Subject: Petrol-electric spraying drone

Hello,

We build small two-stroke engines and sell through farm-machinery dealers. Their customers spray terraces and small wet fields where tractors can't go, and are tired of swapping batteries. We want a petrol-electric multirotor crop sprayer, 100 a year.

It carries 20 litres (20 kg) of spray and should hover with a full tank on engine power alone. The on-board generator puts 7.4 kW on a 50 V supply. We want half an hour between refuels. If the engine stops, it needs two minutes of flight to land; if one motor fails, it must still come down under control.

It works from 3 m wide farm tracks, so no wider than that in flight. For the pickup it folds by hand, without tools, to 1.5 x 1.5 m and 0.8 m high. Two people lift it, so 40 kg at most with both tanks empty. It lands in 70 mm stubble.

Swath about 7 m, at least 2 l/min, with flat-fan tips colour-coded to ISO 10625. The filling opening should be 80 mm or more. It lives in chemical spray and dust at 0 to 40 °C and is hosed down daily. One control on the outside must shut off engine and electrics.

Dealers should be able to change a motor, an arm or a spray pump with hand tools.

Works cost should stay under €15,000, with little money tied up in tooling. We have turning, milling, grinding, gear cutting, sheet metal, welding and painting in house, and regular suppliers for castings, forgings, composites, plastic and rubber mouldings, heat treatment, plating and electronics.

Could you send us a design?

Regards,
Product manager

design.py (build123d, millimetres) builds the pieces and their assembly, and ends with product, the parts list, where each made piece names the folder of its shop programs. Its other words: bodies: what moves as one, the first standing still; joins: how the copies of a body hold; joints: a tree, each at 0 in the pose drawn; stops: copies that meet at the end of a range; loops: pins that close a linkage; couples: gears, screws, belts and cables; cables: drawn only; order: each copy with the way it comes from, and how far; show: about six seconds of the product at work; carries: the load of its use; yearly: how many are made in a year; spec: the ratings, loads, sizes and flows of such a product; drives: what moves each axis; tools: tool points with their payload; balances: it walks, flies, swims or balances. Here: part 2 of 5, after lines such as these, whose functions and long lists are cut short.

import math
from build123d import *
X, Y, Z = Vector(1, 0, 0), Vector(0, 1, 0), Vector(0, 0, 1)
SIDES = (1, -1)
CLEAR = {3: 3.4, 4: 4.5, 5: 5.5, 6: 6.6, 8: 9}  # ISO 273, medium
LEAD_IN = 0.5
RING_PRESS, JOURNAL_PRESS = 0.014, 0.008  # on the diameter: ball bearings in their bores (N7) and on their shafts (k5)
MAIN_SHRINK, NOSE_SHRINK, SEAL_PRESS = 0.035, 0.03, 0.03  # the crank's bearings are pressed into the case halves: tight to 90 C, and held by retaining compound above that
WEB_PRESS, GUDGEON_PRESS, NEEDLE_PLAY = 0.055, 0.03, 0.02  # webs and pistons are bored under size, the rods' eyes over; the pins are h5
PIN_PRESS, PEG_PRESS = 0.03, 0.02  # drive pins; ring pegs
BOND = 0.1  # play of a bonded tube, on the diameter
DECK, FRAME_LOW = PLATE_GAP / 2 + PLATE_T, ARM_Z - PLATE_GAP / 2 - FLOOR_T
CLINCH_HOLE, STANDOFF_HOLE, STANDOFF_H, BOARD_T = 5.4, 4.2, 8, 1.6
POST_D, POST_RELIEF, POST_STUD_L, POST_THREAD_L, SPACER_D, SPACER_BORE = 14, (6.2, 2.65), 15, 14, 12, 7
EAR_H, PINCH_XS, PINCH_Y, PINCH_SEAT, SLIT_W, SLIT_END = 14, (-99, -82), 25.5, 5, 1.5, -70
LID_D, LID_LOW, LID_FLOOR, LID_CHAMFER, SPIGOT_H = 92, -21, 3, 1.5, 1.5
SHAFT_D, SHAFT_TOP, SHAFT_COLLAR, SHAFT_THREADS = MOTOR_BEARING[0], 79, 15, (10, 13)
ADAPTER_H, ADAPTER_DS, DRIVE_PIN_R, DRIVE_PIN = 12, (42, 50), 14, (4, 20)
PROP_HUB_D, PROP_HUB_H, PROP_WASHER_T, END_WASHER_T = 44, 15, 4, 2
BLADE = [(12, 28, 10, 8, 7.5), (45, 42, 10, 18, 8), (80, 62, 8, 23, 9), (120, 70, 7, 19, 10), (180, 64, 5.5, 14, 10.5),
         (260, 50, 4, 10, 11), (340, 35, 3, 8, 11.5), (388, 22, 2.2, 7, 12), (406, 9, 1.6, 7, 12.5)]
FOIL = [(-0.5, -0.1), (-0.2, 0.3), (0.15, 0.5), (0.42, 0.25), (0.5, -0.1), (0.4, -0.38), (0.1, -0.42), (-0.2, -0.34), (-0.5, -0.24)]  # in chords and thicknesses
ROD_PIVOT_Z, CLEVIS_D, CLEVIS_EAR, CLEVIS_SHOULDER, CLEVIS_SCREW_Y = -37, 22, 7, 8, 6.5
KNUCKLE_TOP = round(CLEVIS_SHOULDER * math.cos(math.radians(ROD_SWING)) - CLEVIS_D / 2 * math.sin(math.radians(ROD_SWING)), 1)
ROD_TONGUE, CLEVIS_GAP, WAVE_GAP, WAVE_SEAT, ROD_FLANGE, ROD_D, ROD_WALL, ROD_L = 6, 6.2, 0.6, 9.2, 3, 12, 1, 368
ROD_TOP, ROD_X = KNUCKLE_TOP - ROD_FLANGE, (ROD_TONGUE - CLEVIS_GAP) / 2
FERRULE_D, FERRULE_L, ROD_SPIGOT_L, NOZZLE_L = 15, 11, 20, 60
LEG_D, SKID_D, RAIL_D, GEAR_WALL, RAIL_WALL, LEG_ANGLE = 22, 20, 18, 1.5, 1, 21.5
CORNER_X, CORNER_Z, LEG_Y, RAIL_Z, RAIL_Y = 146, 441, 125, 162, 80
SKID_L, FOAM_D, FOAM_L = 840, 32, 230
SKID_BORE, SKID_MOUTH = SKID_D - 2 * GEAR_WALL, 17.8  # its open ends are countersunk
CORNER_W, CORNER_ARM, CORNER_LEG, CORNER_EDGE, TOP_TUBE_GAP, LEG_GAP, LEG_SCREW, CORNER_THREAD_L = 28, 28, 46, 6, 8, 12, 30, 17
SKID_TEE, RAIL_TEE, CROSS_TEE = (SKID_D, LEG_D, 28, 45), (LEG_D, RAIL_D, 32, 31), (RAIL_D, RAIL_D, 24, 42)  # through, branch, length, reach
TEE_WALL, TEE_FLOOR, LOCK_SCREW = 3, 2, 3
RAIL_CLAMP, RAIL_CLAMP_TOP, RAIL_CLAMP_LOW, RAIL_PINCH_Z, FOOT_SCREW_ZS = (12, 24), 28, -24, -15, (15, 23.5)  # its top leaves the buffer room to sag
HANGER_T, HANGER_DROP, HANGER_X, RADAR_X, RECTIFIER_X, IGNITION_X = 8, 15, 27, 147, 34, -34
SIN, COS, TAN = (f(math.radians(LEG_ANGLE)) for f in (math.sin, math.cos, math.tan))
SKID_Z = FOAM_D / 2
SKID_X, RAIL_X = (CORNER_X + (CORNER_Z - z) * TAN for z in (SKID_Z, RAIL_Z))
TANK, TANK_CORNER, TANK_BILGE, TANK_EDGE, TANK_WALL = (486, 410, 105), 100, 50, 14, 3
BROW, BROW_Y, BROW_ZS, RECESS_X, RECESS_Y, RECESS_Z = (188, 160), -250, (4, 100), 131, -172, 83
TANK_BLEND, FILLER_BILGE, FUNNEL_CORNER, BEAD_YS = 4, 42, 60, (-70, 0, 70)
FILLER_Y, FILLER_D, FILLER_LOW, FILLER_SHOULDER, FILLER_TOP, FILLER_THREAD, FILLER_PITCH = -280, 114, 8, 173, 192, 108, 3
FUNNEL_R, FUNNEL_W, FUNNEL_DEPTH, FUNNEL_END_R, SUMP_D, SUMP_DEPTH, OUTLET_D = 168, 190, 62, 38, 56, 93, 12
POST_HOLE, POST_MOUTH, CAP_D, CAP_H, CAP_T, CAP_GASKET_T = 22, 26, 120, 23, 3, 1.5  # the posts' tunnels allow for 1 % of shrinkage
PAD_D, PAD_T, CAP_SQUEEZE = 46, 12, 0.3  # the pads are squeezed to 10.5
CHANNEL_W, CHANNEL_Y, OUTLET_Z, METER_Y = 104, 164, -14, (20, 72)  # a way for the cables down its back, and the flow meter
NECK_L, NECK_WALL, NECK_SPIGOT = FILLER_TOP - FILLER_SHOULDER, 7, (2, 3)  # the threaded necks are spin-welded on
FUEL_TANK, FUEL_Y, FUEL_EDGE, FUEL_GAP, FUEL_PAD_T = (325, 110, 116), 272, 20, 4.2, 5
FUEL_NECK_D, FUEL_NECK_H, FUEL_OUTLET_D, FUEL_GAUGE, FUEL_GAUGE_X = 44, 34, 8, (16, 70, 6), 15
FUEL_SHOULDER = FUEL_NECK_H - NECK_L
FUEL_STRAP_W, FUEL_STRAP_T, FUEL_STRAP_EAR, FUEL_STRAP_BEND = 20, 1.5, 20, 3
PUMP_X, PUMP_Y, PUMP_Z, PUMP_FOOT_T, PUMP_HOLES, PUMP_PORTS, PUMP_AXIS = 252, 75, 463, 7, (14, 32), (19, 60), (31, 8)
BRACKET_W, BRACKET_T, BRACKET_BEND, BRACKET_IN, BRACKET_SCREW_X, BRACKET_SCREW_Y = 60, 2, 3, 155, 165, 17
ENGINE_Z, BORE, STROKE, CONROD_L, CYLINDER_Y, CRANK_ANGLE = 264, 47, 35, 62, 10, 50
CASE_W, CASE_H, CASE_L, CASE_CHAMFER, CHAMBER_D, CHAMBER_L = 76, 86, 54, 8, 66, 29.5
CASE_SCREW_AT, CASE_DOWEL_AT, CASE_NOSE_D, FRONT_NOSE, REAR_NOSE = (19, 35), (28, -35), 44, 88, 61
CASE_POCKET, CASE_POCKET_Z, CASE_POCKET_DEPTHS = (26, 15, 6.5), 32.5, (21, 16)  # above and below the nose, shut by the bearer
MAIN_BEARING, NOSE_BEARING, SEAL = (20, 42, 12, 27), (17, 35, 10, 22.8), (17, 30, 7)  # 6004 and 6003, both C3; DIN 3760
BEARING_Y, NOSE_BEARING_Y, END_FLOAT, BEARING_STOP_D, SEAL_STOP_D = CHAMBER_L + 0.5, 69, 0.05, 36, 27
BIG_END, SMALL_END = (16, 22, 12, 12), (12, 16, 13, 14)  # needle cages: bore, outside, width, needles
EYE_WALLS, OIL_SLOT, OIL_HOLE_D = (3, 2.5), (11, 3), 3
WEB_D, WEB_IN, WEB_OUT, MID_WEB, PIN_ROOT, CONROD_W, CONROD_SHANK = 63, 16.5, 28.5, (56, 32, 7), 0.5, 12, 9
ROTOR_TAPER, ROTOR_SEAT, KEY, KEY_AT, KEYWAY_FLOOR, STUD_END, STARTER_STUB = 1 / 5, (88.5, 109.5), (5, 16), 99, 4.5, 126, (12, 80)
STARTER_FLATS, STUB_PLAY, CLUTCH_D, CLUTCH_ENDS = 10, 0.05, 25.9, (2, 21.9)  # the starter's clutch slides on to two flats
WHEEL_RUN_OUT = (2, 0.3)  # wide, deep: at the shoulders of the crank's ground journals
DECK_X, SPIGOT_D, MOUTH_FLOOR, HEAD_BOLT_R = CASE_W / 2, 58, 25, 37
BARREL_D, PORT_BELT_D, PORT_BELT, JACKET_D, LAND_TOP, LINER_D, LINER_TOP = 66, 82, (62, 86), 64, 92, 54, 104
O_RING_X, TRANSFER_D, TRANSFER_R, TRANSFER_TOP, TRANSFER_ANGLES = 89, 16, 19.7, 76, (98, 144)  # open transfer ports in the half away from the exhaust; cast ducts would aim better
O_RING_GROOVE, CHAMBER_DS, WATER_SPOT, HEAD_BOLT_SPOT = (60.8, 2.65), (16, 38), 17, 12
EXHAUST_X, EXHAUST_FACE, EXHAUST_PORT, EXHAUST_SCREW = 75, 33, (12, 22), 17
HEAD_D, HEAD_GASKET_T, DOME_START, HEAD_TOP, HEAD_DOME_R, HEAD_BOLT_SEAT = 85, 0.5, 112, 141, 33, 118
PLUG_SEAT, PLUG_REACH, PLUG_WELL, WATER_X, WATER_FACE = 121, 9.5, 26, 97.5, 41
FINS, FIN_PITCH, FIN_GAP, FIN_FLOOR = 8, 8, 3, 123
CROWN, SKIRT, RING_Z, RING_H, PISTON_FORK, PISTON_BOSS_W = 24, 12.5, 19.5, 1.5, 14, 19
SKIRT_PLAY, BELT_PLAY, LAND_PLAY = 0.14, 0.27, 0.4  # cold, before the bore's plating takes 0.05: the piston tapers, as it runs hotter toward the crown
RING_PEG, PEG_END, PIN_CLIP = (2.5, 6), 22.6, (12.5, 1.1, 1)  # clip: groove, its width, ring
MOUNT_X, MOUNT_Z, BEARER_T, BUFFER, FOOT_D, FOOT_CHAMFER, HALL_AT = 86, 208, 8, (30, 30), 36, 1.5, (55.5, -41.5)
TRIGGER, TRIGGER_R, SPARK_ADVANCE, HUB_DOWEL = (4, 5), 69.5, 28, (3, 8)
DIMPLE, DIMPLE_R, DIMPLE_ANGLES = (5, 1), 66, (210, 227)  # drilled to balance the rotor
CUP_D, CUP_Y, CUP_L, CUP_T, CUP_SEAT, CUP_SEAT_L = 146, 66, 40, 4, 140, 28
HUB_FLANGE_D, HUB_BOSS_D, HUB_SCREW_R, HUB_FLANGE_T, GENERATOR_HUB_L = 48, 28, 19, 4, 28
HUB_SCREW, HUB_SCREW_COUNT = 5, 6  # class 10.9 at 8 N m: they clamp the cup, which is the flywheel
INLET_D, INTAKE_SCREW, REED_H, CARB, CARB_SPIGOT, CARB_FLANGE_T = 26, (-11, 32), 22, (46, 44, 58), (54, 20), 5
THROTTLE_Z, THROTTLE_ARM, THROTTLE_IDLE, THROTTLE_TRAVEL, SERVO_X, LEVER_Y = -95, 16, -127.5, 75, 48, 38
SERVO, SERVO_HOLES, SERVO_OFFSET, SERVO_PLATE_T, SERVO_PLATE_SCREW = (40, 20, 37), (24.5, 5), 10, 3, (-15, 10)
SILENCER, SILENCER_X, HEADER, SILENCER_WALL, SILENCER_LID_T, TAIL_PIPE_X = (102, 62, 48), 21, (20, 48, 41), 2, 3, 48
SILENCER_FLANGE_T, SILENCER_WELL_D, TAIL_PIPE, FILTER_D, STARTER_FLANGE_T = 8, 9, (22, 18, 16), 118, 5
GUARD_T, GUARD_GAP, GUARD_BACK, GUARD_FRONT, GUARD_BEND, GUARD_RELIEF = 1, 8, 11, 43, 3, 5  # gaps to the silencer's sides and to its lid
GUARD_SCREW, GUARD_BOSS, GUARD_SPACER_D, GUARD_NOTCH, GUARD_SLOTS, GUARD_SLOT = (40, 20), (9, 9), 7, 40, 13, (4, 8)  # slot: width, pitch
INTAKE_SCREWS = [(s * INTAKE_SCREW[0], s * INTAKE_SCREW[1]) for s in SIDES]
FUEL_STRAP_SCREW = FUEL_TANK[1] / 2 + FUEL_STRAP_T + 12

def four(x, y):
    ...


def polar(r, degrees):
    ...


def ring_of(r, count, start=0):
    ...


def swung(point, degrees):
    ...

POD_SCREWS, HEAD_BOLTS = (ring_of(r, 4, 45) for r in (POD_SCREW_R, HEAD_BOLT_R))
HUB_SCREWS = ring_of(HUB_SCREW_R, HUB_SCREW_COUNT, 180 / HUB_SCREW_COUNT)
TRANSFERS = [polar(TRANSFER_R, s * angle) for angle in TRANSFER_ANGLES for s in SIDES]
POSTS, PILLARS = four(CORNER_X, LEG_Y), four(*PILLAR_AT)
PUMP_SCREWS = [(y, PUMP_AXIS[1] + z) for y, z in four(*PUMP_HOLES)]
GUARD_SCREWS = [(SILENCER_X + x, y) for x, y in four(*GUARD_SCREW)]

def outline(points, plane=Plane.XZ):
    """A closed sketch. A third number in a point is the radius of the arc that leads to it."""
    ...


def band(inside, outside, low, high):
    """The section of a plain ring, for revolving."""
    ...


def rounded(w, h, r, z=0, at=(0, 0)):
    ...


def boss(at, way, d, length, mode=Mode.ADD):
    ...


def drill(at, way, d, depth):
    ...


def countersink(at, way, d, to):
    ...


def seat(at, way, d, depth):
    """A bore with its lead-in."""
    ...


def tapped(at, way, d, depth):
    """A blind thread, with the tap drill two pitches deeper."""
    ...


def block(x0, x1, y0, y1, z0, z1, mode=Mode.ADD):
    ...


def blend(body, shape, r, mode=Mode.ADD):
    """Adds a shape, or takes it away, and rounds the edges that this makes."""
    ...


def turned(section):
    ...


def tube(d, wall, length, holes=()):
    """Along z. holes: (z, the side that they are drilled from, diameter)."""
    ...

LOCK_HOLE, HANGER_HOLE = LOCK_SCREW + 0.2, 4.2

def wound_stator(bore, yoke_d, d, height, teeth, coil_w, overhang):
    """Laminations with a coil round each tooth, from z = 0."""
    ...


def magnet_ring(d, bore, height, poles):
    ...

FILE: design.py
def propeller(hand):
    """hand: 1 turns anticlockwise, seen from above."""
    sections = []
    for r, chord, thick, pitch, height in BLADE:
        with BuildSketch(Plane.YZ.offset(r)) as foil:
            with BuildLine():
                points = [swung((hand * u * chord, v * thick), hand * pitch) for u, v in FOIL]
                points = [(u, v + height) for u, v in points]
                Spline(*points)
                Line(points[-1], points[0])
            make_face()
        sections.append(foil.sketch)
    with BuildPart() as blade:
        loft(sections)
    with BuildPart() as prop:
        boss((0, 0, 0), Z, PROP_HUB_D, PROP_HUB_H)
        with PolarLocations(0, 2):
            add(blade.part)
        drill((0, 0, 0), Z, SHAFT_D, PROP_HUB_H)
        for s in SIDES:
            drill((s * DRIVE_PIN_R, 0, 0), Z, DRIVE_PIN[0] + 0.1, 6)
    return prop.part


def make_propeller_ccw():
    return propeller(1)


def make_propeller_cw():
    return propeller(-1)


# Drop rods and nozzles

CLEVIS_TOP = LID_LOW - ROD_PIVOT_Z


def eye(r, z):
    """A lug from height z to a round end about the origin, seen along x."""
    return outline([(r, z), (r, 0), (0, -math.copysign(r, z), math.copysign(r, z)), (-r, 0, math.copysign(r, z)), (-r, z)], Plane.YZ)


def make_rod_clevis():
    with BuildPart() as clevis:
        boss((0, 0, CLEVIS_SHOULDER), Z, CLEVIS_D, CLEVIS_TOP - CLEVIS_SHOULDER)
        extrude(eye(CLEVIS_EAR, CLEVIS_SHOULDER), CLEVIS_EAR, both=True)
        block(-CLEVIS_GAP / 2, CLEVIS_GAP / 2, -CLEVIS_D, CLEVIS_D, -CLEVIS_D, CLEVIS_SHOULDER, Mode.SUBTRACT)
        drill((0, 0, 0), -X, 4.1, CLEVIS_D)
        drill((0, 0, 0), X, WAVE_SEAT, CLEVIS_D)  # head and washer pass this ear, so that the bolt squeezes the tongue against the other
        for s in SIDES:
            drill((0, s * CLEVIS_SCREW_Y, CLEVIS_TOP), -Z, 3, CLEVIS_TOP - CLEVIS_SHOULDER)
    return clevis.part


SPIGOT_R = (ROD_D - 2 * ROD_WALL - BOND) / 2
ROD_KNUCKLE = [(0, ROD_TOP - ROD_SPIGOT_L), (SPIGOT_R - LEAD_IN, ROD_TOP - ROD_SPIGOT_L), (SPIGOT_R, ROD_TOP - ROD_SPIGOT_L + LEAD_IN), (SPIGOT_R, ROD_TOP),
               (CLEVIS_D / 2, ROD_TOP), (CLEVIS_D / 2, KNUCKLE_TOP)]
FERRULE = [((ROD_D + BOND) / 2, 0), (FERRULE_D / 2, 0), (FERRULE_D / 2, FERRULE_L - 1), (FERRULE_D / 2 - 0.6, FERRULE_L), ((ROD_D + BOND) / 2, FERRULE_L)]


def make_rod_knuckle():
    with BuildPart() as knuckle:
        revolve(outline([*ROD_KNUCKLE, (0, KNUCKLE_TOP)]), Axis.Z)
        extrude(eye(CLEVIS_EAR, KNUCKLE_TOP), ROD_TONGUE / 2, both=True)
        drill((-CLEVIS_D, 0, 0), X, 4.1, 2 * CLEVIS_D)
    return knuckle.part


def make_drop_rod():
    return tube(ROD_D, ROD_WALL, ROD_L)


def make_ferrule():
    return turned(FERRULE)


def make_nozzle_body():
    with BuildPart() as body:
        revolve(outline([(0, ROD_SPIGOT_L), (SPIGOT_R, ROD_SPIGOT_L), (SPIGOT_R, 0), (11, 0), (11, -8), (17, -10), (17, -17), (11, -19), (11, -NOZZLE_L),
                         (8, -NOZZLE_L), (8, -NOZZLE_L - 10), (2.5, -NOZZLE_L - 10), (2.5, -10), (0, -10)]), Axis.Z)
        boss((8, 0, -13), X, 11, 33)  # push-in elbow for 8 mm tube
        boss((36, 0, -13), Z, 13, 20)
        valve = Vector(*polar(1, -30)).rotate(Axis.X, 90)  # the drip valve and its cap
        boss(Vector(8, 0, -30), valve, 17, 20)
        boss(Vector(8, 0, -30) + valve * 20, valve, 31, 13)
        boss(Vector(8, 0, -30) + valve * 33, valve, 16, 7)
        drill((0, 0, -13), X, 5, 36)
        drill((36, 0, -13), Z, 8, 20)
    return body.part


def make_nozzle_tip():
    return turned([(8, 0), (11, 0), (14, -4), (14, -15), (7, -25), (5, -30), (0.6, -30), (0.6, -26), (2.5, -24), (2.5, -10), (8, -10)])


# Landing gear

def tee(through, branch, length, reach):
    """The through tube lies along z, the branch along +x, the lock screw along y."""
    w, r = max(through, branch) + 2 * TEE_WALL, through / 2 + TEE_WALL
    with BuildPart() as fitting:
        with BuildSketch() as plan:
            with Locations((0.5, 0)):
                Rectangle(2 * r + 1, w)
            fillet(plan.vertices().group_by(Axis.X)[0], r - 3)
        extrude(amount=length / 2, both=True)
        boss((r + 1, 0, 0), X, branch + 2 * TEE_WALL - 1, reach - r - 1)
        seat((0, 0, length / 2), -Z, through + BOND, length)
        seat((reach, 0, 0), -X, branch + BOND, reach - through / 2 - TEE_FLOOR)
        drill((0, 0, 0), Y, LOCK_SCREW, w)
    return fitting.part


def make_skid_tee():
    return tee(*SKID_TEE)


def make_rail_tee():
    return tee(*RAIL_TEE)


def make_cross_tee():
    return tee(*CROSS_TEE)


LEG_WAY, LEG_ACROSS = Vector(SIN, 0, -COS), Vector(COS, 0, SIN)


def make_corner():
    h = CORNER_W / 2
    foot = [LEG_WAY * CORNER_LEG + LEG_ACROSS * s * h for s in SIDES]
    outer, inner = (h / COS - h * TAN, h), (h * TAN - h / COS, -h)
    with BuildPart() as corner:
        with BuildSketch(Plane.XZ) as side:
            Polygon((-CORNER_ARM, -h), inner, (foot[1].X, foot[1].Z), (foot[0].X, foot[0].Z), outer, (-CORNER_ARM, h), align=None)
            fillet([v for v in side.vertices() if min(math.dist((v.X, v.Y), p) for p in (inner, outer)) < 0.01], CORNER_EDGE + 1)
        extrude(amount=h, both=True)
        ends = lambda p: abs(p.X + CORNER_ARM) < 0.01 or abs(p.dot(LEG_WAY) - CORNER_LEG) < 0.01
        fillet([e for e in corner.edges() if abs(abs((e @ 0.5).Y) - h) < 0.01 and not ends(e @ 0.5)], CORNER_EDGE)
        seat((-CORNER_ARM, 0, 0), X, SKID_D + BOND, CORNER_ARM - TOP_TUBE_GAP)
        seat(LEG_WAY * CORNER_LEG, -LEG_WAY, LEG_D + BOND, CORNER_LEG - LEG_GAP)
        tapped((0, 0, h), -Z, 8, CORNER_THREAD_L)
        drill(LEG_WAY * LEG_SCREW, -Y, LOCK_SCREW, h)
    return corner.part


def gap(fitting):
    """From the through tube's axis to the end of the branch tube."""
    return fitting[0] / 2 + TEE_FLOOR


LEG_L = (CORNER_Z - SKID_Z) / COS - LEG_GAP - gap(SKID_TEE)
TOP_TUBE_L, SIDE_RAIL_L, CROSS_RAIL_L = 2 * (CORNER_X - TOP_TUBE_GAP), 2 * (LEG_Y - gap(RAIL_TEE)), 2 * (RAIL_X - gap(CROSS_TEE))
LEG_HOLES = [(LEG_SCREW - LEG_GAP, s * Y, LOCK_HOLE) for s in SIDES] + [((CORNER_Z - RAIL_Z) / COS - LEG_GAP, s * X, LOCK_HOLE) for s in SIDES]
TOP_TUBE_HOLES = [(TOP_TUBE_L / 2 + x + s * HANGER_X, X, HANGER_HOLE) for x in (0, RECTIFIER_X, IGNITION_X) for s in SIDES]
SKID_HOLES = [(SKID_L / 2 + s * LEG_Y, X, LOCK_HOLE) for s in SIDES]
SIDE_RAIL_HOLES = [(SIDE_RAIL_L / 2 + s * RAIL_Y, X, LOCK_HOLE) for s in SIDES]
CROSS_RAIL_HOLES = [(CROSS_RAIL_L / 2 + RADAR_X + s * HANGER_X, X, HANGER_HOLE) for s in SIDES]


def make_leg():
    return tube(LEG_D, GEAR_WALL, LEG_L, LEG_HOLES)


def make_top_tube():
    return tube(SKID_D, RAIL_WALL, TOP_TUBE_L, TOP_TUBE_HOLES)


def make_skid():
    with BuildPart() as skid:
        add(tube(SKID_D, GEAR_WALL, SKID_L, SKID_HOLES))
        for z, way in ((0, Z), (SKID_L, -Z)):
            countersink((0, 0, z), way, SKID_MOUTH, SKID_BORE)
    return skid.part


def make_side_rail():
    return tube(RAIL_D, RAIL_WALL, SIDE_RAIL_L, SIDE_RAIL_HOLES)


def make_cross_rail():
    return tube(RAIL_D, RAIL_WALL, CROSS_RAIL_L, CROSS_RAIL_HOLES)


def make_skid_sleeve():
    return tube(FOAM_D, (FOAM_D - SKID_D) / 2, FOAM_L)


def make_rail_clamp():
    t, w = RAIL_CLAMP
    with BuildPart() as clamp:
        with BuildSketch(Plane.YZ):
            with Locations((0, (RAIL_CLAMP_TOP + RAIL_CLAMP_LOW) / 2)):
                RectangleRounded(w, RAIL_CLAMP_TOP - RAIL_CLAMP_LOW, 2)
        extrude(amount=t / 2, both=True)
        seat((t / 2, 0, 0), -X, RAIL_D, t)
        block(-t, t, -SLIT_W / 2, SLIT_W / 2, RAIL_CLAMP_LOW, 0, Mode.SUBTRACT)
        drill((0, 0, RAIL_PINCH_Z), Y, CLEAR[4], w)
        drill((0, 0, RAIL_PINCH_Z), -Y, 4, w)
        for z in FOOT_SCREW_ZS:
            tapped((0, w / 2, z), -Y, 4, 10)
    return clamp.part


def make_engine_foot():
    low = RAIL_Z + FOOT_SCREW_ZS[0] - 5 - MOUNT_Z
    with BuildPart() as foot:
        with BuildSketch() as plan:
            Circle(FOOT_D / 2)
            with Locations((0, low / 2)):
                RectangleRounded(14, -low, 3)
            fillet([v for v in plan.vertices() if abs(abs(v.X) - 7) < 0.01 and abs(math.hypot(v.X, v.Y) - FOOT_D / 2) < 0.01], 6)
        extrude(amount=BEARER_T)
        chamfer(foot.faces().sort_by(Axis.Z)[-1].edges(), FOOT_CHAMFER)
        drill((0, 0, 0), Z, CLEAR[8], BEARER_T)
        for z in FOOT_SCREW_ZS:
            drill((0, RAIL_Z + z - MOUNT_Z, 0), Z, CLEAR[4], BEARER_T)
    return foot.part


def hanger(d):
    r = d / 2 + 3
    with BuildPart() as ring:
        extrude(outline([(r, -HANGER_DROP), (r, 0), (0, r, -r), (-r, 0, -r), (-r, -HANGER_DROP)], Plane.YZ), HANGER_T / 2, both=True)
        seat((HANGER_T / 2, 0, 0), -X, d + BOND, HANGER_T)
        drill((0, 0, 0), -Z, 4, HANGER_DROP)
    return ring.part


def make_tube_hanger():
    return hanger(SKID_D)


def make_rail_hanger():
    return hanger(RAIL_D)


# Tanks

def cushion(w, h, corner, low, high, below, above, inset, at=(0, 0)):
    """A block with round corners, and edges of radius below and above, less inset all round."""
    with BuildPart() as body:
        extrude(rounded(w - 2 * inset, h - 2 * inset, corner - inset, low + inset, at), high - low - 2 * inset)
        fillet(body.faces().sort_by(Axis.Z)[0].edges(), below - inset)
        fillet(body.faces().sort_by(Axis.Z)[-1].edges(), above - inset)
    return body.part


def funnel_rim(z, inset):
    runs = [(half, (half - FUNNEL_END_R) / FUNNEL_DEPTH) for half in (FUNNEL_R, FUNNEL_W / 2)]
    return rounded(*[2 * (half + z * run - inset * math.hypot(1, run)) for half, run in runs], FUNNEL_CORNER + z / 2 - 1.9 * inset, z)


def shoulder(d, z, inset):
    """The top of a filler, which is moulded shut and cut open."""
    r, top, edge = d / 2 - inset, z - inset, 3 - inset / 3
    return [(r, top - edge), (r - edge, top, -edge), (0, top)]


def opening(thread):
    return thread - 2 * NECK_WALL + 2 * NECK_SPIGOT[0] + 0.4


def neck_section(thread):
    bore = thread / 2 - NECK_WALL
    return [(bore, -NECK_SPIGOT[1]), (bore + NECK_SPIGOT[0], -NECK_SPIGOT[1]), (bore + NECK_SPIGOT[0], 0), (thread / 2, 0), (thread / 2, NECK_L - 1), (thread / 2 - 1, NECK_L), (bore, NECK_L)]


def make_filler_neck():
    return turned(neck_section(FILLER_THREAD))


def make_fuel_neck():
    return turned(neck_section(FUEL_NECK_D))


def spray_tank_body(inset):
    w, length, h = TANK
    low = FILLER_LOW + inset
    filler = [(0, low), (FILLER_D / 2 - FILLER_BILGE, low), (FILLER_D / 2 - inset, FILLER_LOW + FILLER_BILGE, inset - FILLER_BILGE), *shoulder(FILLER_D, FILLER_SHOULDER, inset)]
    sump = [(0, inset - SUMP_DEPTH), (SUMP_D / 2 - 10, inset - SUMP_DEPTH), (SUMP_D / 2 - inset, 10 - SUMP_DEPTH, inset - 10), (SUMP_D / 2 - inset, 0), (0, 0)]
    waist = [(0, -1), (POST_MOUTH / 2 + inset, -1), (POST_HOLE / 2 + inset, h / 2), (POST_MOUTH / 2 + inset, h + 1), (0, h + 1)]
    with BuildPart() as funnel:
        loft([funnel_rim(inset - FUNNEL_DEPTH, inset), funnel_rim(10, inset)], ruled=True)
    with BuildPart() as body:
        add(cushion(w, length, TANK_CORNER, 0, h, TANK_BILGE, TANK_EDGE, inset))
        blend(body, funnel.part, TANK_BLEND + inset)
        blend(body, turned(sump), TANK_BLEND + inset)
        blend(body, cushion(*BROW, 30, *BROW_ZS, 20, 10, inset, (0, BROW_Y + BROW[1] / 2)), TANK_BLEND + inset)
        blend(body, Pos(0, FILLER_Y) * turned(filler), TANK_BLEND + inset)
        for s in SIDES:  # a recess under each near arm
            blend(body, cushion(52, 100, 12, RECESS_Z, h + 50, 6, 6, -inset, (s * RECESS_X, RECESS_Y - 50)), TANK_BLEND + 1 - inset, Mode.SUBTRACT)
        for y in BEAD_YS:  # beads stiffen the top
            blend(body, cushion(w + 60, 36, 17, h - 4, h + 50, 14, 6, -inset, (0, y)), TANK_BLEND + 2 - inset, Mode.SUBTRACT)
        blend(body, cushion(CHANNEL_W, 120, 24, -50, h + 50, 6, 6, -inset, (0, CHANNEL_Y + 60)), TANK_BLEND + 2 - inset, Mode.SUBTRACT)
        for x, y in POSTS:  # the melt rounds the inside corners
            blend(body, Pos(x, y) * turned(waist), inset / 2, Mode.SUBTRACT)
    return body.part


def make_spray_tank():
    with BuildPart() as tank:
        add(spray_tank_body(0))
        add(spray_tank_body(TANK_WALL), mode=Mode.SUBTRACT)
        drill((0, FILLER_Y, FILLER_SHOULDER), -Z, opening(FILLER_THREAD), 5)
        drill((0, 0, -SUMP_DEPTH), Z, OUTLET_D, 10)
    return tank.part


CAP_IN, CAP_VENT, CAP_RELIEF = CAP_H - CAP_T, 1.5, (FILLER_THREAD + 0.6, 5)
FILLER_CAP = [(FILLER_THREAD / 2, 0), (CAP_D / 2 - 1, 0), (CAP_D / 2 - 1, CAP_H - 8), (CAP_D / 2 + 1, CAP_H - 7), (CAP_D / 2 + 1, CAP_H - 2), (CAP_D / 2 - 1, CAP_H),
              (CAP_VENT / 2, CAP_H), (CAP_VENT / 2, CAP_IN), (CAP_RELIEF[0] / 2, CAP_IN), (CAP_RELIEF[0] / 2, CAP_IN - CAP_RELIEF[1]), (FILLER_THREAD / 2, CAP_IN - CAP_RELIEF[1])]


def make_filler_cap():
    return turned(FILLER_CAP)  # thread 108 x 3, and a vent in the middle


def make_cap_gasket():
    return turned(band(FILLER_THREAD - 2 * NECK_WALL, FILLER_THREAD, 0, CAP_GASKET_T))


def make_tank_pad():
    return turned(band(POST_D, PAD_D, 0, PAD_T))


def fuel_tank_body(inset):
    with BuildPart() as body:
        add(cushion(*FUEL_TANK[:2], FUEL_EDGE + 5, -FUEL_TANK[2], 0, FUEL_EDGE, FUEL_EDGE, inset))
        neck = [(0, -10), (FUEL_NECK_D / 2 + 1 - inset, -10), *shoulder(FUEL_NECK_D + 2, FUEL_SHOULDER, inset)]
        blend(body, turned(neck), TANK_BLEND + inset)
    return body.part


def make_fuel_tank():
    with BuildPart() as tank:
        add(fuel_tank_body(0))
        add(fuel_tank_body(TANK_WALL), mode=Mode.SUBTRACT)
        drill((0, 0, FUEL_SHOULDER), -Z, opening(FUEL_NECK_D), 5)
        drill((0, 0, -FUEL_TANK[2]), Z, FUEL_OUTLET_D, 10)
    return tank.part


def bent_strip(corners, t, radius, plane):
    """The section of sheet whose middle line runs through corners."""
    with BuildSketch(plane) as sketch:
        with BuildLine() as middle:
            FilletPolyline(*corners, radius=radius + t / 2)
        trace(middle.line, line_width=t)
    return sketch.sketch


FUEL_STRAP_DROP = FUEL_TANK[2] + FUEL_GAP


def make_fuel_strap():
    t = FUEL_STRAP_T
    y, low = FUEL_TANK[1] / 2 + t / 2, -FUEL_STRAP_DROP - t / 2
    with BuildPart() as strap:
        line = [(-y - FUEL_STRAP_EAR, -t / 2), (-y, -t / 2), (-y, low), (y, low), (y, -t / 2), (y + FUEL_STRAP_EAR, -t / 2)]
        extrude(bent_strip(line, t, FUEL_STRAP_BEND, Plane.YZ), FUEL_STRAP_W / 2, both=True)
        for s in SIDES:
            drill((0, s * FUEL_STRAP_SCREW, 0), -Z, CLEAR[4], t)
    return strap.part


def make_fuel_pad():
    with BuildPart() as pad:
        extrude(rounded(FUEL_STRAP_W, FUEL_TANK[1] - 2 * FUEL_EDGE, 3), FUEL_PAD_T)
    return pad.part


BRACKET_DROP = FRAME_LOW - PUMP_Z
BRACKET_L = BRACKET_DROP + PUMP_HOLES[1] - PUMP_AXIS[1] + 8


def make_pump_bracket():
    t = BRACKET_T
    with BuildPart() as bracket:
        line = [(BRACKET_IN - PUMP_X, -t / 2), (-t / 2, -t / 2), (-t / 2, -BRACKET_L)]
        extrude(bent_strip(line, t, BRACKET_BEND, Plane.XZ), BRACKET_W / 2, both=True)
        for s in SIDES:
            drill((BRACKET_SCREW_X - PUMP_X, s * BRACKET_SCREW_Y, 0), -Z, CLEAR[4], t)
        for y, z in PUMP_SCREWS:  # with clinch nuts, so that a pump comes off from outside
            drill((0, y, z - BRACKET_DROP), -X, CLINCH_HOLE, t)
    return bracket.part


# Engine

THROW = STROKE / 2
MAIN_SHOULDER, NOSE_SHOULDER = BEARING_Y + MAIN_BEARING[2] + END_FLOAT, NOSE_BEARING_Y + NOSE_BEARING[2] + 0.3  # the two main bearings locate the crank

def case_half(nose):
    """The joint face lies at y = 0 and the nose points to +y."""
    w, h, front = CASE_W / 2, CASE_H / 2, nose == FRONT_NOSE
    with BuildPart() as case:
        block(-w, w, 0, CASE_L, -h, h)
        chamfer(case.edges().filter_by(Axis.Y), CASE_CHAMFER)
        boss((0, CASE_L, 0), Y, CASE_NOSE_D, nose - CASE_L)
        chamfer(case.faces().sort_by(Axis.Y)[-1].edges(), LEAD_IN)
        drill((0, 0, 0), Y, CHAMBER_D, CHAMBER_L)
        seat((0, CHAMBER_L, 0), Y, MAIN_BEARING[1] - MAIN_SHRINK, MAIN_SHOULDER - CHAMBER_L)
        drill((0, 0, 0), Y, BEARING_STOP_D, NOSE_BEARING_Y - 1 if front else MAIN_SHOULDER + 2)
        if front:
            seat((0, NOSE_BEARING_Y - 1, 0), Y, NOSE_BEARING[1] - NOSE_SHRINK, NOSE_SHOULDER - NOSE_BEARING_Y + 1)
        drill((0, 0, 0), Y, SEAL_STOP_D, nose)
        seat((0, nose, 0), -Y, SEAL[1] - SEAL_PRESS, SEAL[2])
        for s in SIDES:
            drill((s * w, s * CYLINDER_Y, 0), -s * X, SPIGOT_D, w - MOUTH_FLOOR)
            for y, z in HEAD_BOLTS:
                if s * CYLINDER_Y + y > 0:
                    tapped((s * w, s * CYLINDER_Y + y, z), -s * X, 5, 11.5)
            drill((s * CASE_DOWEL_AT[0], 0, CASE_DOWEL_AT[1]), Y, 4 if front else 4.1, 6 if front else 7)
        for x, z in four(*CASE_SCREW_AT):
            if front:
                tapped((x, 0, z), Y, 5, 15)
                tapped((x, CASE_L, z), -Y, 5, 16)
            else:
                drill((x, 0, z), Y, CLEAR[5], CASE_L)
        for s, depth in zip(SIDES, CASE_POCKET_DEPTHS):
            with BuildSketch(Plane.XZ.offset(-CASE_L)), Locations((0, s * CASE_POCKET_Z)):
                RectangleRounded(*CASE_POCKET)
            extrude(amount=depth, mode=Mode.SUBTRACT)
        drill((0, 0, -h), Z, INLET_D, 16)
        tapped((*INTAKE_SCREW, -h), Z, 5, 9)
    return case.part


def make_front_case():
    return case_half(FRONT_NOSE)


def make_rear_case():
    return case_half(REAR_NOSE)


JOURNAL_R, NOSE_JOURNAL_R = ((size[0] + JOURNAL_PRESS) / 2 for size in (MAIN_BEARING, NOSE_BEARING))
JOURNAL_END, TRACK_R, STUD_RELIEF = BEARING_Y + MAIN_BEARING[2] + 1, SEAL[0] / 2 - 0.01, (8, 2.65)  # the bearings slide over the seals' tracks
STUB_R, STUB_ROOT = (STARTER_STUB[0] - STUB_PLAY) / 2, REAR_NOSE + 2.5  # the shoulder stands clear of the clutch, so the crank keeps its float


def taper_r(y):
    return TRACK_R - (y - ROTOR_SEAT[0]) * ROTOR_TAPER / 2


def run_out(r, y):
    """The groove with which a ground journal starts at its shoulder."""
    width, depth = WHEEL_RUN_OUT
    return [(r - depth, y), (r - depth, y + width), (r, y + width)]


# The seals' tracks are induction-hardened; then tracks, journals and taper are ground
CRANK_WEB = [(0, WEB_IN), (WEB_D / 2 - LEAD_IN, WEB_IN), (WEB_D / 2, WEB_IN + LEAD_IN), (WEB_D / 2, WEB_OUT - LEAD_IN), (WEB_D / 2 - LEAD_IN, WEB_OUT),
             (13, WEB_OUT), (13, BEARING_Y), *run_out(JOURNAL_R, BEARING_Y), (JOURNAL_R, JOURNAL_END - LEAD_IN)]
FRONT_CRANK = [*CRANK_WEB, (JOURNAL_R - 0.1, JOURNAL_END), (JOURNAL_R - 0.1, NOSE_BEARING_Y), *run_out(NOSE_JOURNAL_R, NOSE_BEARING_Y), (NOSE_JOURNAL_R, NOSE_SHOULDER), (TRACK_R, NOSE_SHOULDER + 1),
               (TRACK_R, ROTOR_SEAT[0]), (taper_r(ROTOR_SEAT[1]), ROTOR_SEAT[1]), (STUD_RELIEF[0] / 2, ROTOR_SEAT[1]),
               (STUD_RELIEF[0] / 2, ROTOR_SEAT[1] + STUD_RELIEF[1]), (5, ROTOR_SEAT[1] + STUD_RELIEF[1]), (5, STUD_END - 1), (4, STUD_END), (0, STUD_END)]
REAR_CRANK = [*CRANK_WEB, (TRACK_R, JOURNAL_END + 2), (TRACK_R, STUB_ROOT - 2), (TRACK_R - 1, STUB_ROOT), (STUB_R, STUB_ROOT),
              (STUB_R, STARTER_STUB[1] - LEAD_IN), (STUB_R - LEAD_IN, STARTER_STUB[1]), (0, STARTER_STUB[1])]


def crank_pin_bore():
    seat((THROW, 0, WEB_IN), Z, BIG_END[0] - WEB_PRESS, BEARING_Y - WEB_IN)  # at its tightest: bored to suit its pin, 0.035 to 0.045 tight, and pressed on degreased


def make_front_crank():
    with BuildPart() as crank:
        revolve(outline(FRONT_CRANK), Axis.Z)  # a 1:5 taper for the generator, and M10 at its end
        crank_pin_bore()
        with BuildSketch(Plane.YZ.offset(KEYWAY_FLOOR)):  # DIN 6885 keyway
            with Locations((0, KEY_AT)):
                SlotOverall(KEY[1], KEY[0], rotation=90)
        extrude(amount=KEY[0], mode=Mode.SUBTRACT)
    return crank.part


def make_rear_crank():
    with BuildPart() as crank:
        revolve(outline(REAR_CRANK), Axis.Z)
        crank_pin_bore()
        for s in SIDES:
            block(s * (STARTER_FLATS - STUB_PLAY) / 2, s * TRACK_R, -TRACK_R, TRACK_R, STUB_ROOT, STARTER_STUB[1], Mode.SUBTRACT)
    return crank.part


def pin_section(d, bore, length):
    return [(bore / 2, 0), (d / 2 - LEAD_IN, 0), (d / 2, LEAD_IN), (d / 2, length - LEAD_IN), (d / 2 - LEAD_IN, length), (bore / 2, length)]


CRANK_PIN_D, GUDGEON_PIN = BIG_END[0] - 0.01, (SMALL_END[0] - 0.01, 7, 38)
PIN_CLIP_X = GUDGEON_PIN[2] / 2 + 0.1


def make_centre_web():
    """In one piece with both crank pins, so that the throws can't slip against each other."""
    with BuildPart() as web:
        extrude(rounded(*MID_WEB[:2], 15.5), MID_WEB[2] / 2, both=True)
        for s in SIDES:
            boss((s * THROW, 0, 0), s * Z, CRANK_PIN_D, WEB_OUT)
        fillet([e for e in web.edges().filter_by(GeomType.CIRCLE) if abs(2 * e.radius - CRANK_PIN_D) < 0.01 and abs((e @ 0).Z) < MID_WEB[2]], PIN_ROOT)
        chamfer([e for e in web.edges() if abs(abs((e @ 0).Z) - WEB_OUT) < 0.01], LEAD_IN)
    return web.part


def make_gudgeon_pin():
    return turned(pin_section(*GUDGEON_PIN))


EYES = [(x, size[1] + NEEDLE_PLAY, size[1] + 2 * wall) for x, size, wall in zip((0, CONROD_L), (BIG_END, SMALL_END), EYE_WALLS)]  # place, bore, outside


def make_conrod():
    """The needles run straight in its hardened eyes; the oil mist reaches them through two slots and two holes."""
    with BuildPart() as rod:
        with BuildSketch() as plan:
            for x, bore, outside in EYES:
                with Locations((x, 0)):
                    Circle(outside / 2)
            with Locations((CONROD_L / 2, 0)):
                Rectangle(CONROD_L, CONROD_SHANK)
            fillet([v for v in plan.vertices() if abs(abs(v.Y) - CONROD_SHANK / 2) < 0.01], 10)
        extrude(amount=CONROD_W / 2, both=True)
        for x, bore, outside in EYES:
            seat((x, 0, CONROD_W / 2), -Z, bore, CONROD_W)
        with BuildSketch(Plane.XZ):
            SlotOverall(*OIL_SLOT)
            with Locations((CONROD_L, 0)):
                Circle(OIL_HOLE_D / 2)
        extrude(amount=BIG_END[1], both=True, mode=Mode.SUBTRACT)
    return rod.part


PISTON_R, BELT_R, LAND_R = ((BORE - play) / 2 for play in (SKIRT_PLAY, BELT_PLAY, LAND_PLAY))
RING_GROOVE_D, SKIRT_BORE, SKIRT_FLOOR, FORK_TOP = 43, 40, -9, CROWN - 6
PISTON = [(SKIRT_BORE / 2, -SKIRT), (PISTON_R - LEAD_IN, -SKIRT), (PISTON_R, LEAD_IN - SKIRT), (PISTON_R, 0), (BELT_R, RING_Z), (RING_GROOVE_D / 2, RING_Z), (RING_GROOVE_D / 2, RING_Z + RING_H),
          (LAND_R, RING_Z + RING_H), (LAND_R, CROWN - LEAD_IN), (LAND_R - LEAD_IN, CROWN), (0, CROWN), (0, SKIRT_FLOOR), (SKIRT_BORE / 2, SKIRT_FLOOR)]


def make_piston():
    with BuildPart() as piston:
        revolve(outline(PISTON), Axis.Z)
        with BuildSketch(Plane.XY.offset(SKIRT_FLOOR)) as room:
            Circle(SKIRT_BORE / 2)
            with Locations(*[(s * (PISTON_FORK + SKIRT_BORE) / 2, 0) for s in SIDES]):
                RectangleRounded(SKIRT_BORE, PISTON_BOSS_W, 1, mode=Mode.SUBTRACT)
            fillet([v for v in room.vertices() if abs(abs(v.Y) - PISTON_BOSS_W / 2) < 0.01 and abs(v.X) > PISTON_FORK], 4.1)
        extrude(amount=FORK_TOP - SKIRT_FLOOR, mode=Mode.SUBTRACT)
        drill((-BORE, 0, 0), X, SMALL_END[0] - GUDGEON_PRESS, 2 * BORE)
        for s in SIDES:
            drill((s * PIN_CLIP_X, 0, 0), s * X, *PIN_CLIP[:2])  # DIN 472 groove
        drill((RING_PEG[1] - PEG_END, 0, RING_Z + RING_H / 2), -X, RING_PEG[0] - PEG_PRESS, BORE)  # the peg keeps the ring's ends out of the ports
    return piston.part


O_RING_SIDES = (O_RING_X - O_RING_GROOVE[1] / 2, O_RING_X + O_RING_GROOVE[1] / 2)
CYLINDER = [(BORE / 2 + 1, DECK_X - 3), (SPIGOT_D / 2 - 0.05 - LEAD_IN, DECK_X - 3), (SPIGOT_D / 2 - 0.05, DECK_X - 3 + LEAD_IN), (SPIGOT_D / 2 - 0.05, DECK_X), (BARREL_D / 2, DECK_X),
            (BARREL_D / 2, PORT_BELT[0]), (PORT_BELT_D / 2, PORT_BELT[0]), (PORT_BELT_D / 2, PORT_BELT[1]), (JACKET_D / 2 - 0.05, PORT_BELT[1]),
            (JACKET_D / 2 - 0.05, O_RING_SIDES[0]), *[(O_RING_GROOVE[0] / 2, z) for z in O_RING_SIDES], (JACKET_D / 2 - 0.05, O_RING_SIDES[1]),
            (JACKET_D / 2 - 0.05, LAND_TOP - LEAD_IN), (JACKET_D / 2 - 0.05 - LEAD_IN, LAND_TOP), (LINER_D / 2, LAND_TOP), (LINER_D / 2, LINER_TOP), (BORE / 2, LINER_TOP), (BORE / 2, DECK_X - 1)]


def make_cylinder():
    """Along z, with the exhaust at +x. The bore is honed, and plated with nickel and silicon carbide."""
    with BuildPart() as cylinder:
        revolve(outline(CYLINDER), Axis.Z)
        block(EXHAUST_FACE, PORT_BELT_D, -PORT_BELT_D, PORT_BELT_D, *PORT_BELT, Mode.SUBTRACT)
        for x, y in TRANSFERS:
            drill((x, y, 0), Z, TRANSFER_D, TRANSFER_TOP)
        for s in SIDES:
            tapped((EXHAUST_FACE, s * EXHAUST_SCREW, EXHAUST_X), -X, 5, 9.5)
        with BuildSketch(Plane.YZ):
            with Locations((0, EXHAUST_X)):
                SlotOverall(EXHAUST_PORT[1], EXHAUST_PORT[0])
        extrude(amount=EXHAUST_FACE, mode=Mode.SUBTRACT)
        for x, y in HEAD_BOLTS:
            drill((x, y, 0), Z, CLEAR[5], LINER_TOP)
    return cylinder.part


HEAD_LOW, FIRE_FACE = PORT_BELT[1] + 0.5, LINER_TOP + HEAD_GASKET_T
HEAD = [(JACKET_D / 2 + 1, HEAD_LOW), (HEAD_D / 2, HEAD_LOW), (HEAD_D / 2, DOME_START), (PLUG_WELL / 2 + 4, HEAD_TOP, -HEAD_DOME_R), (PLUG_WELL / 2, HEAD_TOP), (PLUG_WELL / 2, PLUG_SEAT),
        (5, PLUG_SEAT), (5, PLUG_SEAT - PLUG_REACH), (CHAMBER_DS[0] / 2, PLUG_SEAT - PLUG_REACH), (CHAMBER_DS[1] / 2, FIRE_FACE), (JACKET_D / 2, FIRE_FACE), (JACKET_D / 2, HEAD_LOW + 1)]
FIN_SLOTS = [(k - (FINS - 1) / 2) * FIN_PITCH for k in range(FINS)]


def make_head():
    """Head and water jacket in one; an M10 x 1 plug in the middle, M10 x 1 water ports at either side."""
    with BuildPart() as head:
        revolve(outline(HEAD), Axis.Z)
        revolve(outline(band(LINER_D - 1, JACKET_D, FIRE_FACE, DOME_START)), Axis.Z, mode=Mode.SUBTRACT)
        for y in FIN_SLOTS:
            block(-HEAD_D, HEAD_D, y - FIN_GAP / 2, y + FIN_GAP / 2, FIN_FLOOR, HEAD_TOP, Mode.SUBTRACT)
        for x, y in HEAD_BOLTS:
            drill((x, y, HEAD_LOW), Z, CLEAR[5], HEAD_TOP)
            drill((x, y, HEAD_BOLT_SEAT), Z, HEAD_BOLT_SPOT, HEAD_TOP)
        for s in SIDES:
            drill((s * WATER_FACE, 0, WATER_X), s * X, WATER_SPOT, 5)
            drill((0, 0, WATER_X), s * X, 10, HEAD_D)
    return head.part


def make_head_gasket():
    with BuildPart() as gasket:
        revolve(outline(band(BORE + 0.4, JACKET_D - 0.3, 0, HEAD_GASKET_T)), Axis.Z)
        for x, y in ring_of((LINER_D + JACKET_D) / 4, 16):  # coolant passes
            drill((x, y, 0), Z, 3, HEAD_GASKET_T)
    return gasket.part


def make_bearer():
    drop = MOUNT_Z - ENGINE_Z
    reach = Vector(MOUNT_X - 18, drop + 26)
    with BuildPart() as bearer:
        with BuildSketch() as plan:
            RectangleRounded(54, CASE_H, 8)
            for s in SIDES:
                with Locations((s * (MOUNT_X - reach.X / 2), drop - reach.Y / 2)):
                    SlotCenterToCenter(reach.length, 26, rotation=s * math.degrees(math.atan2(reach.Y, reach.X)))
            fillet([v for v in plan.vertices() if abs(abs(v.X) - 27) < 0.01 and abs(v.Y) < 25 or 19.1 < abs(v.X) < 27 and v.Y < -35], 9)
        extrude(amount=BEARER_T)
        seat((0, 0, BEARER_T), -Z, CASE_NOSE_D + 0.1, BEARER_T)
        for x, y in four(*CASE_SCREW_AT):
            drill((x, y, 0), Z, CLEAR[5], BEARER_T)
        for s in SIDES:
            drill((s * MOUNT_X, drop, 0), Z, CLEAR[8], BEARER_T)
        drill((*HALL_AT, 0), Z, 6, BEARER_T)
    return bearer.part


GENERATOR_CUP = [(CUP_SEAT / 2 + LEAD_IN, 0), (CUP_D / 2, 0), (CUP_D / 2, CUP_L - 1.5), (CUP_D / 2 - 1.5, CUP_L), (HUB_BOSS_D / 2, CUP_L), (HUB_BOSS_D / 2, CUP_L - CUP_T),
                 (CUP_SEAT / 2 - 1, CUP_L - CUP_T), (CUP_SEAT / 2 - 1, CUP_SEAT_L), (CUP_SEAT / 2, CUP_SEAT_L), (CUP_SEAT / 2, LEAD_IN)]
HUB_L = CUP_Y + CUP_L - ROTOR_SEAT[0]
HUB_BORES = [2 * taper_r(ROTOR_SEAT[0] + z) for z in (LEAD_IN, HUB_L + HUB_FLANGE_T)]
GENERATOR_HUB = [(HUB_BORES[0] / 2 + LEAD_IN, 0), (HUB_BOSS_D / 2 - 0.02 - LEAD_IN, 0), (HUB_BOSS_D / 2 - 0.02, LEAD_IN), (HUB_BOSS_D / 2 - 0.02, HUB_L), (HUB_FLANGE_D / 2, HUB_L),
                 (HUB_FLANGE_D / 2, HUB_L + HUB_FLANGE_T - 1), (HUB_FLANGE_D / 2 - 1, HUB_L + HUB_FLANGE_T), (HUB_BORES[1] / 2, HUB_L + HUB_FLANGE_T), (HUB_BORES[0] / 2, LEAD_IN)]
KEYWAY_TO = KEYWAY_FLOOR + KEY[0] + 0.3
TRIGGERS = ring_of(TRIGGER_R, 2, math.degrees(math.atan2(HALL_AT[1], HALL_AT[0])) - SPARK_ADVANCE)  # two for balance, the poles opposite ways, so that the pickup switches once a turn


def make_generator_cup():
    with BuildPart() as cup:
        revolve(outline(GENERATOR_CUP), Axis.Z)
        for x, y in HUB_SCREWS:
            drill((x, y, CUP_L), -Z, CLEAR[HUB_SCREW], CUP_T)
        drill((-HUB_SCREW_R, 0, CUP_L), -Z, HUB_DOWEL[0] + 0.1, CUP_T)  # key, dowel and the magnets' seats fix the ignition's timing
        for x, y in TRIGGERS:
            drill((x, y, 0), Z, TRIGGER[0] + BOND, TRIGGER[1])
        for angle in DIMPLE_ANGLES:
            drill((*polar(DIMPLE_R, angle), CUP_L), -Z, *DIMPLE)
    return cup.part


def make_generator_hub():
    """The nut draws it on to the taper, which carries the torque."""
    with BuildPart() as hub:
        revolve(outline(GENERATOR_HUB), Axis.Z)
        block(0, KEYWAY_TO, -KEY[0] / 2, KEY[0] / 2, 0, HUB_L + HUB_FLANGE_T, Mode.SUBTRACT)
        for x, y in HUB_SCREWS:
            drill((x, y, HUB_L), Z, HUB_SCREW, HUB_FLANGE_T)
        drill((-HUB_SCREW_R, 0, HUB_L), Z, HUB_DOWEL[0] - PEG_PRESS, HUB_FLANGE_T)
    return hub.part


def make_generator_stator():
    with BuildPart() as stator:
        boss((0, 0, 0), Z, 92, GENERATOR_HUB_L)
        with Locations((0, 0, 10)):
            add(wound_stator(80, 94, 128, 20, 18, 13, 4))
        drill((0, 0, 0), Z, CASE_NOSE_D + 0.1, 40)
        drill((0, 0, GENERATOR_HUB_L), Z, 90, 10)
        for x, y in four(*CASE_SCREW_AT):
            drill((x, y, 0), Z, CLEAR[5], 40)
    return stator.part


def make_generator_magnets():
    return magnet_ring(CUP_SEAT - 0.06, 130, 22, 24)


def make_silencer():
    """Short screws at the foot of two wells clamp only its flange, which the cylinder keeps cool."""
    w, h, depth = SILENCER
    rib = SILENCER_WELL_D + 2 * SILENCER_WALL
    with BuildPart() as box:
        extrude(rounded(HEADER[0], HEADER[1], 9), HEADER[2])
        extrude(rounded(w, h, 8, HEADER[2], (SILENCER_X, 0)), depth)
        with BuildSketch(Plane.XY.offset(HEADER[2] + SILENCER_WALL)) as room:
            add(rounded(w - 2 * SILENCER_WALL, h - 2 * SILENCER_WALL, 6.5, at=(SILENCER_X, 0)))
            with Locations(*[(0, s * (EXHAUST_SCREW + 10)) for s in SIDES]):
                SlotCenterToCenter(20, rib, rotation=90, mode=Mode.SUBTRACT)
            fillet([v for v in room.vertices() if abs(abs(v.X) - rib / 2) < 0.01 and abs(v.Y) > h / 2 - 3], 6.5)
        extrude(amount=depth, mode=Mode.SUBTRACT)
        with BuildSketch():
            SlotOverall(EXHAUST_PORT[1], EXHAUST_PORT[0], rotation=90)
        extrude(amount=HEADER[2] + SILENCER_WALL + 0.5, mode=Mode.SUBTRACT)
        for s in SIDES:
            drill((0, s * EXHAUST_SCREW, 0), Z, CLEAR[5], SILENCER_FLANGE_T)
            drill((0, s * EXHAUST_SCREW, SILENCER_FLANGE_T), Z, SILENCER_WELL_D, HEADER[2] + depth)
    return box.part


def make_silencer_lid():
    with BuildPart() as lid:
        extrude(rounded(*SILENCER[:2], 8, 0, (SILENCER_X, 0)), SILENCER_LID_T)
        boss((TAIL_PIPE_X, 0, 0), Z, TAIL_PIPE[0], TAIL_PIPE[2])
        drill((TAIL_PIPE_X, 0, 0), Z, *TAIL_PIPE[1:])
        for s in SIDES:
            drill((0, s * EXHAUST_SCREW, 0), Z, SILENCER_WELL_D + 1, SILENCER_LID_T)  # welded round its edge and in these two holes
        for x, y in GUARD_SCREWS:  # blind, so that no gas leaks; the locking wire inserts aren't drawn
            boss((x, y, 0), -Z, *GUARD_BOSS)
            tapped((x, y, SILENCER_LID_T), -Z, 4, GUARD_BOSS[1])
    return lid.part


SILENCER_END = HEADER[2] + SILENCER[2] + SILENCER_LID_T


def silencer_guard(side):
    """side: 1 for the right silencer. One bent sheet, open toward the cylinder, with slots above and below for the downwash."""
    t, back, foot = GUARD_T, SILENCER_END + GUARD_BACK + GUARD_T / 2, MOUNT_X - EXHAUST_X
    half_w, half_h = (size / 2 + GUARD_GAP + t / 2 for size in SILENCER[:2])
    notch_end = CASE_L + 2 * BEARER_T + BUFFER[1] + 4 - side * CYLINDER_Y - EXHAUST_FACE  # clear of the engine foot
    slots = [SILENCER_X + (k - (GUARD_SLOTS - 1) / 2) * GUARD_SLOT[1] for k in range(GUARD_SLOTS)]
    with BuildPart() as guard:
        for half, reach, plane, middle in ((half_h, half_w, Plane.YZ.offset(SILENCER_X), 0), (half_w, half_h, Plane.XZ, SILENCER_X)):
            line = [(middle - half, GUARD_FRONT), (middle - half, back), (middle + half, back), (middle + half, GUARD_FRONT)]
            extrude(bent_strip(line, t, GUARD_BEND, plane), reach - GUARD_RELIEF, both=True)
        for s in SIDES:
            with BuildSketch(Plane.XZ.offset(-s * SILENCER[1] / 2)):
                with Locations(*[(x, (GUARD_FRONT + back) / 2) for x in slots if s != side or abs(x - foot) > GUARD_NOTCH / 2 + 5]):
                    SlotOverall(back - GUARD_FRONT - 14, GUARD_SLOT[0], rotation=90)
                if s == side:
                    with Locations((foot, GUARD_FRONT)):
                        RectangleRounded(GUARD_NOTCH, 2 * (notch_end - GUARD_FRONT), 4)
            extrude(amount=-20 * s, mode=Mode.SUBTRACT)
        drill((TAIL_PIPE_X, 0, back - t), Z, TAIL_PIPE[0] + 4, 2 * t)
        for x, y in GUARD_SCREWS:
            drill((x, y, back - t), Z, CLEAR[4], 2 * t)
    return guard.part


def make_right_silencer_guard():
    return silencer_guard(1)


def make_left_silencer_guard():
    return silencer_guard(-1)


def make_guard_spacer():
    return turned(band(CLEAR[4], GUARD_SPACER_D, 0, GUARD_BACK))


SERVO_SCREWS = [(SERVO_X + SERVO_OFFSET + x, y) for x, y in four(*SERVO_HOLES)]
STUD_D, STUD_H, LEVER_T = 4.5, 2.3, 2


def make_servo_plate():
    with BuildPart() as plate:
        extrude(rounded(112, 32, 4, at=(34, 0)), SERVO_PLATE_T)
        extrude(rounded(SERVO[0] + 1, SERVO[1] + 1, 1, at=(SERVO_X + SERVO_OFFSET, 0)), SERVO_PLATE_T, mode=Mode.SUBTRACT)
        extrude(rounded(40, 9, 4, at=(-15.5, 0)), SERVO_PLATE_T, mode=Mode.SUBTRACT)  # a fork round the spindle
        for s in SIDES:
            drill((SERVO_PLATE_SCREW[0], s * SERVO_PLATE_SCREW[1], 0), Z, CLEAR[3], SERVO_PLATE_T)
        for x, y in SERVO_SCREWS:
            drill((x, y, 0), Z, 3, SERVO_PLATE_T)
    return plate.part


def make_throttle_link():
    with BuildPart() as link:
        with BuildSketch():
            with Locations((SERVO_X / 2, 0)):
                SlotCenterToCenter(SERVO_X, 9)
            with Locations((0, 0), (SERVO_X, 0)):
                Circle(STUD_D / 2 + 0.12, mode=Mode.SUBTRACT)
        extrude(amount=LEVER_T)
    return link.part


# Bought units, drawn by their outsides

def make_reed_valve():
    with BuildPart() as valve:
        extrude(rounded(56, 78, 8, -REED_H), REED_H)
        drill((0, 0, 0), -Z, INLET_D, REED_H)
        for x, y in INTAKE_SCREWS:
            drill((x, y, 0), -Z, CLEAR[5], REED_H)
    return valve.part


SPINDLE_Z = THROTTLE_Z + CASE_H / 2 + REED_H  # from the carburettor's flange


def make_carburettor():
    with BuildPart() as carb:
        extrude(rounded(50, 78, 8, -CARB_FLANGE_T), CARB_FLANGE_T)
        extrude(rounded(*CARB[:2], 3, -CARB[2]), CARB[2])
        boss((0, 0, -CARB[2]), -Z, *CARB_SPIGOT)
        boss((-CARB[0] / 2, 0, -38), -X, 32, 7)  # diaphragm cover and fuel nipple
        boss((-CARB[0] / 2 - 7, 0, -38), -X, 5, 8)
        drill((0, 0, 0), -Z, INLET_D, 100)
        drill((0, -CARB[1] / 2 + 2, SPINDLE_Z), Y, 6, CARB[1])
        for s in SIDES:
            drill((s * INTAKE_SCREW[0], s * INTAKE_SCREW[1], 0), -Z, CLEAR[5], CARB_FLANGE_T)
            drill((SERVO_PLATE_SCREW[0], CARB[1] / 2, SPINDLE_Z + s * SERVO_PLATE_SCREW[1]), -Y, 3, 7)
    return carb.part


LEVER_END = Vector(polar(THROTTLE_ARM, THROTTLE_IDLE)[0], 0, polar(THROTTLE_ARM, THROTTLE_IDLE)[1])


def lever():
    """An arm on the y axis with a tapped stud for the link."""
    with BuildPart() as arm:
        with BuildSketch(Plane.XZ.offset(-LEVER_Y - LEVER_T)):
            with Locations((LEVER_END.X / 2, LEVER_END.Z / 2)):
                SlotCenterToCenter(THROTTLE_ARM, 8, rotation=THROTTLE_IDLE)
        extrude(amount=LEVER_T)
        boss(LEVER_END + Y * (LEVER_Y + LEVER_T), Y, STUD_D, STUD_H)
        drill(LEVER_END + Y * LEVER_Y, Y, 3, 10)
    return arm.part


def make_throttle_spindle():
    with BuildPart() as spindle:
        add(lever())
        boss((0, LEVER_Y, 0), -Y, 5.94, LEVER_Y + CARB[1] / 2 - 2.1)
        boss((0, 0, -0.5), Z, INLET_D - 0.6, 1)  # the butterfly
    return spindle.part


SERVO_EAR_Y = CARB[1] / 2 + SERVO_PLATE_T


def make_servo_case():
    with BuildPart() as case:
        block(SERVO_OFFSET - SERVO[0] / 2, SERVO_OFFSET + SERVO[0] / 2, SERVO_EAR_Y + 10 - SERVO[2], SERVO_EAR_Y + 10, -SERVO[1] / 2, SERVO[1] / 2)
        fillet(case.edges().filter_by(Axis.Y), 1.5)
        block(SERVO_OFFSET - 28, SERVO_OFFSET + 28, SERVO_EAR_Y, SERVO_EAR_Y + 2.5, -9, 9)
        drill((0, SERVO_EAR_Y + 10, 0), -Y, 6, 8)
        for x, z in SERVO_SCREWS:
            drill((x - SERVO_X, SERVO_EAR_Y, z), Y, CLEAR[3], 3)
    return case.part


def make_servo_horn():
    with BuildPart() as horn:
        add(lever())
        boss((0, LEVER_Y, 0), -Y, 5.94, LEVER_Y - SERVO_EAR_Y - 2.1)
    return horn.part


def make_air_filter():
    with BuildPart() as element:
        revolve(outline([(CARB_SPIGOT[0] / 2, 0), (33, 0), (33, -21), (FILTER_D / 2 - 4, -27), (FILTER_D / 2, -31), (FILTER_D / 2, -50), (FILTER_D / 2 - 6, -56),
                         (0, -56), (0, -52), (48, -52), (48, -32), (CARB_SPIGOT[0] / 2, -28)]), Axis.Z)
    return element.part


def make_band_clip():
    with BuildPart() as clip:
        revolve(outline(band(66, 68, -14, 0)), Axis.Z)
        boss((-38, -12, -7), Y, 10, 24)
    return clip.part


def make_starter():
    with BuildPart() as starter:
        extrude(rounded(54, CASE_H, 8), STARTER_FLANGE_T)
        revolve(outline([(0, 0), (26, 0), (26, 46), (21, 48), (21, 92), (18, 95), (0, 95)]), Axis.Z)
        drill((0, 0, 0), Z, 26, 22)
        for x, y in four(*CASE_SCREW_AT):
            drill((x, y, 0), Z, CLEAR[5], STARTER_FLANGE_T)
    return starter.part


def make_starter_clutch():
    low, high = CLUTCH_ENDS
    with BuildPart() as clutch:
        boss((0, 0, low), Z, CLUTCH_D, high - low)
        with BuildSketch():
            Circle(STARTER_STUB[0] / 2)
            Rectangle(STARTER_FLATS, CLUTCH_D, mode=Mode.INTERSECT)
        extrude(amount=high, mode=Mode.SUBTRACT)
        countersink((0, 0, low), Z, STARTER_STUB[0] + 2 * LEAD_IN, STARTER_FLATS - LEAD_IN)
    return clutch.part


def make_spark_plug():
    with BuildPart() as plug:
        revolve(outline([(0, -PLUG_REACH), (5, -PLUG_REACH), (5, 0), (7, 0), (7, 3), (4.5, 3), (4.5, 26), (2.5, 26), (2.5, 32), (0, 32)]), Axis.Z)
        with BuildSketch(Plane.XY.offset(3)):
            RegularPolygon(7, 6, major_radius=False)
        extrude(amount=6)
    return plug.part


def make_plug_cap():
    with BuildPart() as cap:
        boss((0, 0, 10), Z, 16, 31)
        boss((0, 0, 33), Y, 13, 34)
        drill((0, 0, 10), Z, 9, 22.5)
    return cap.part
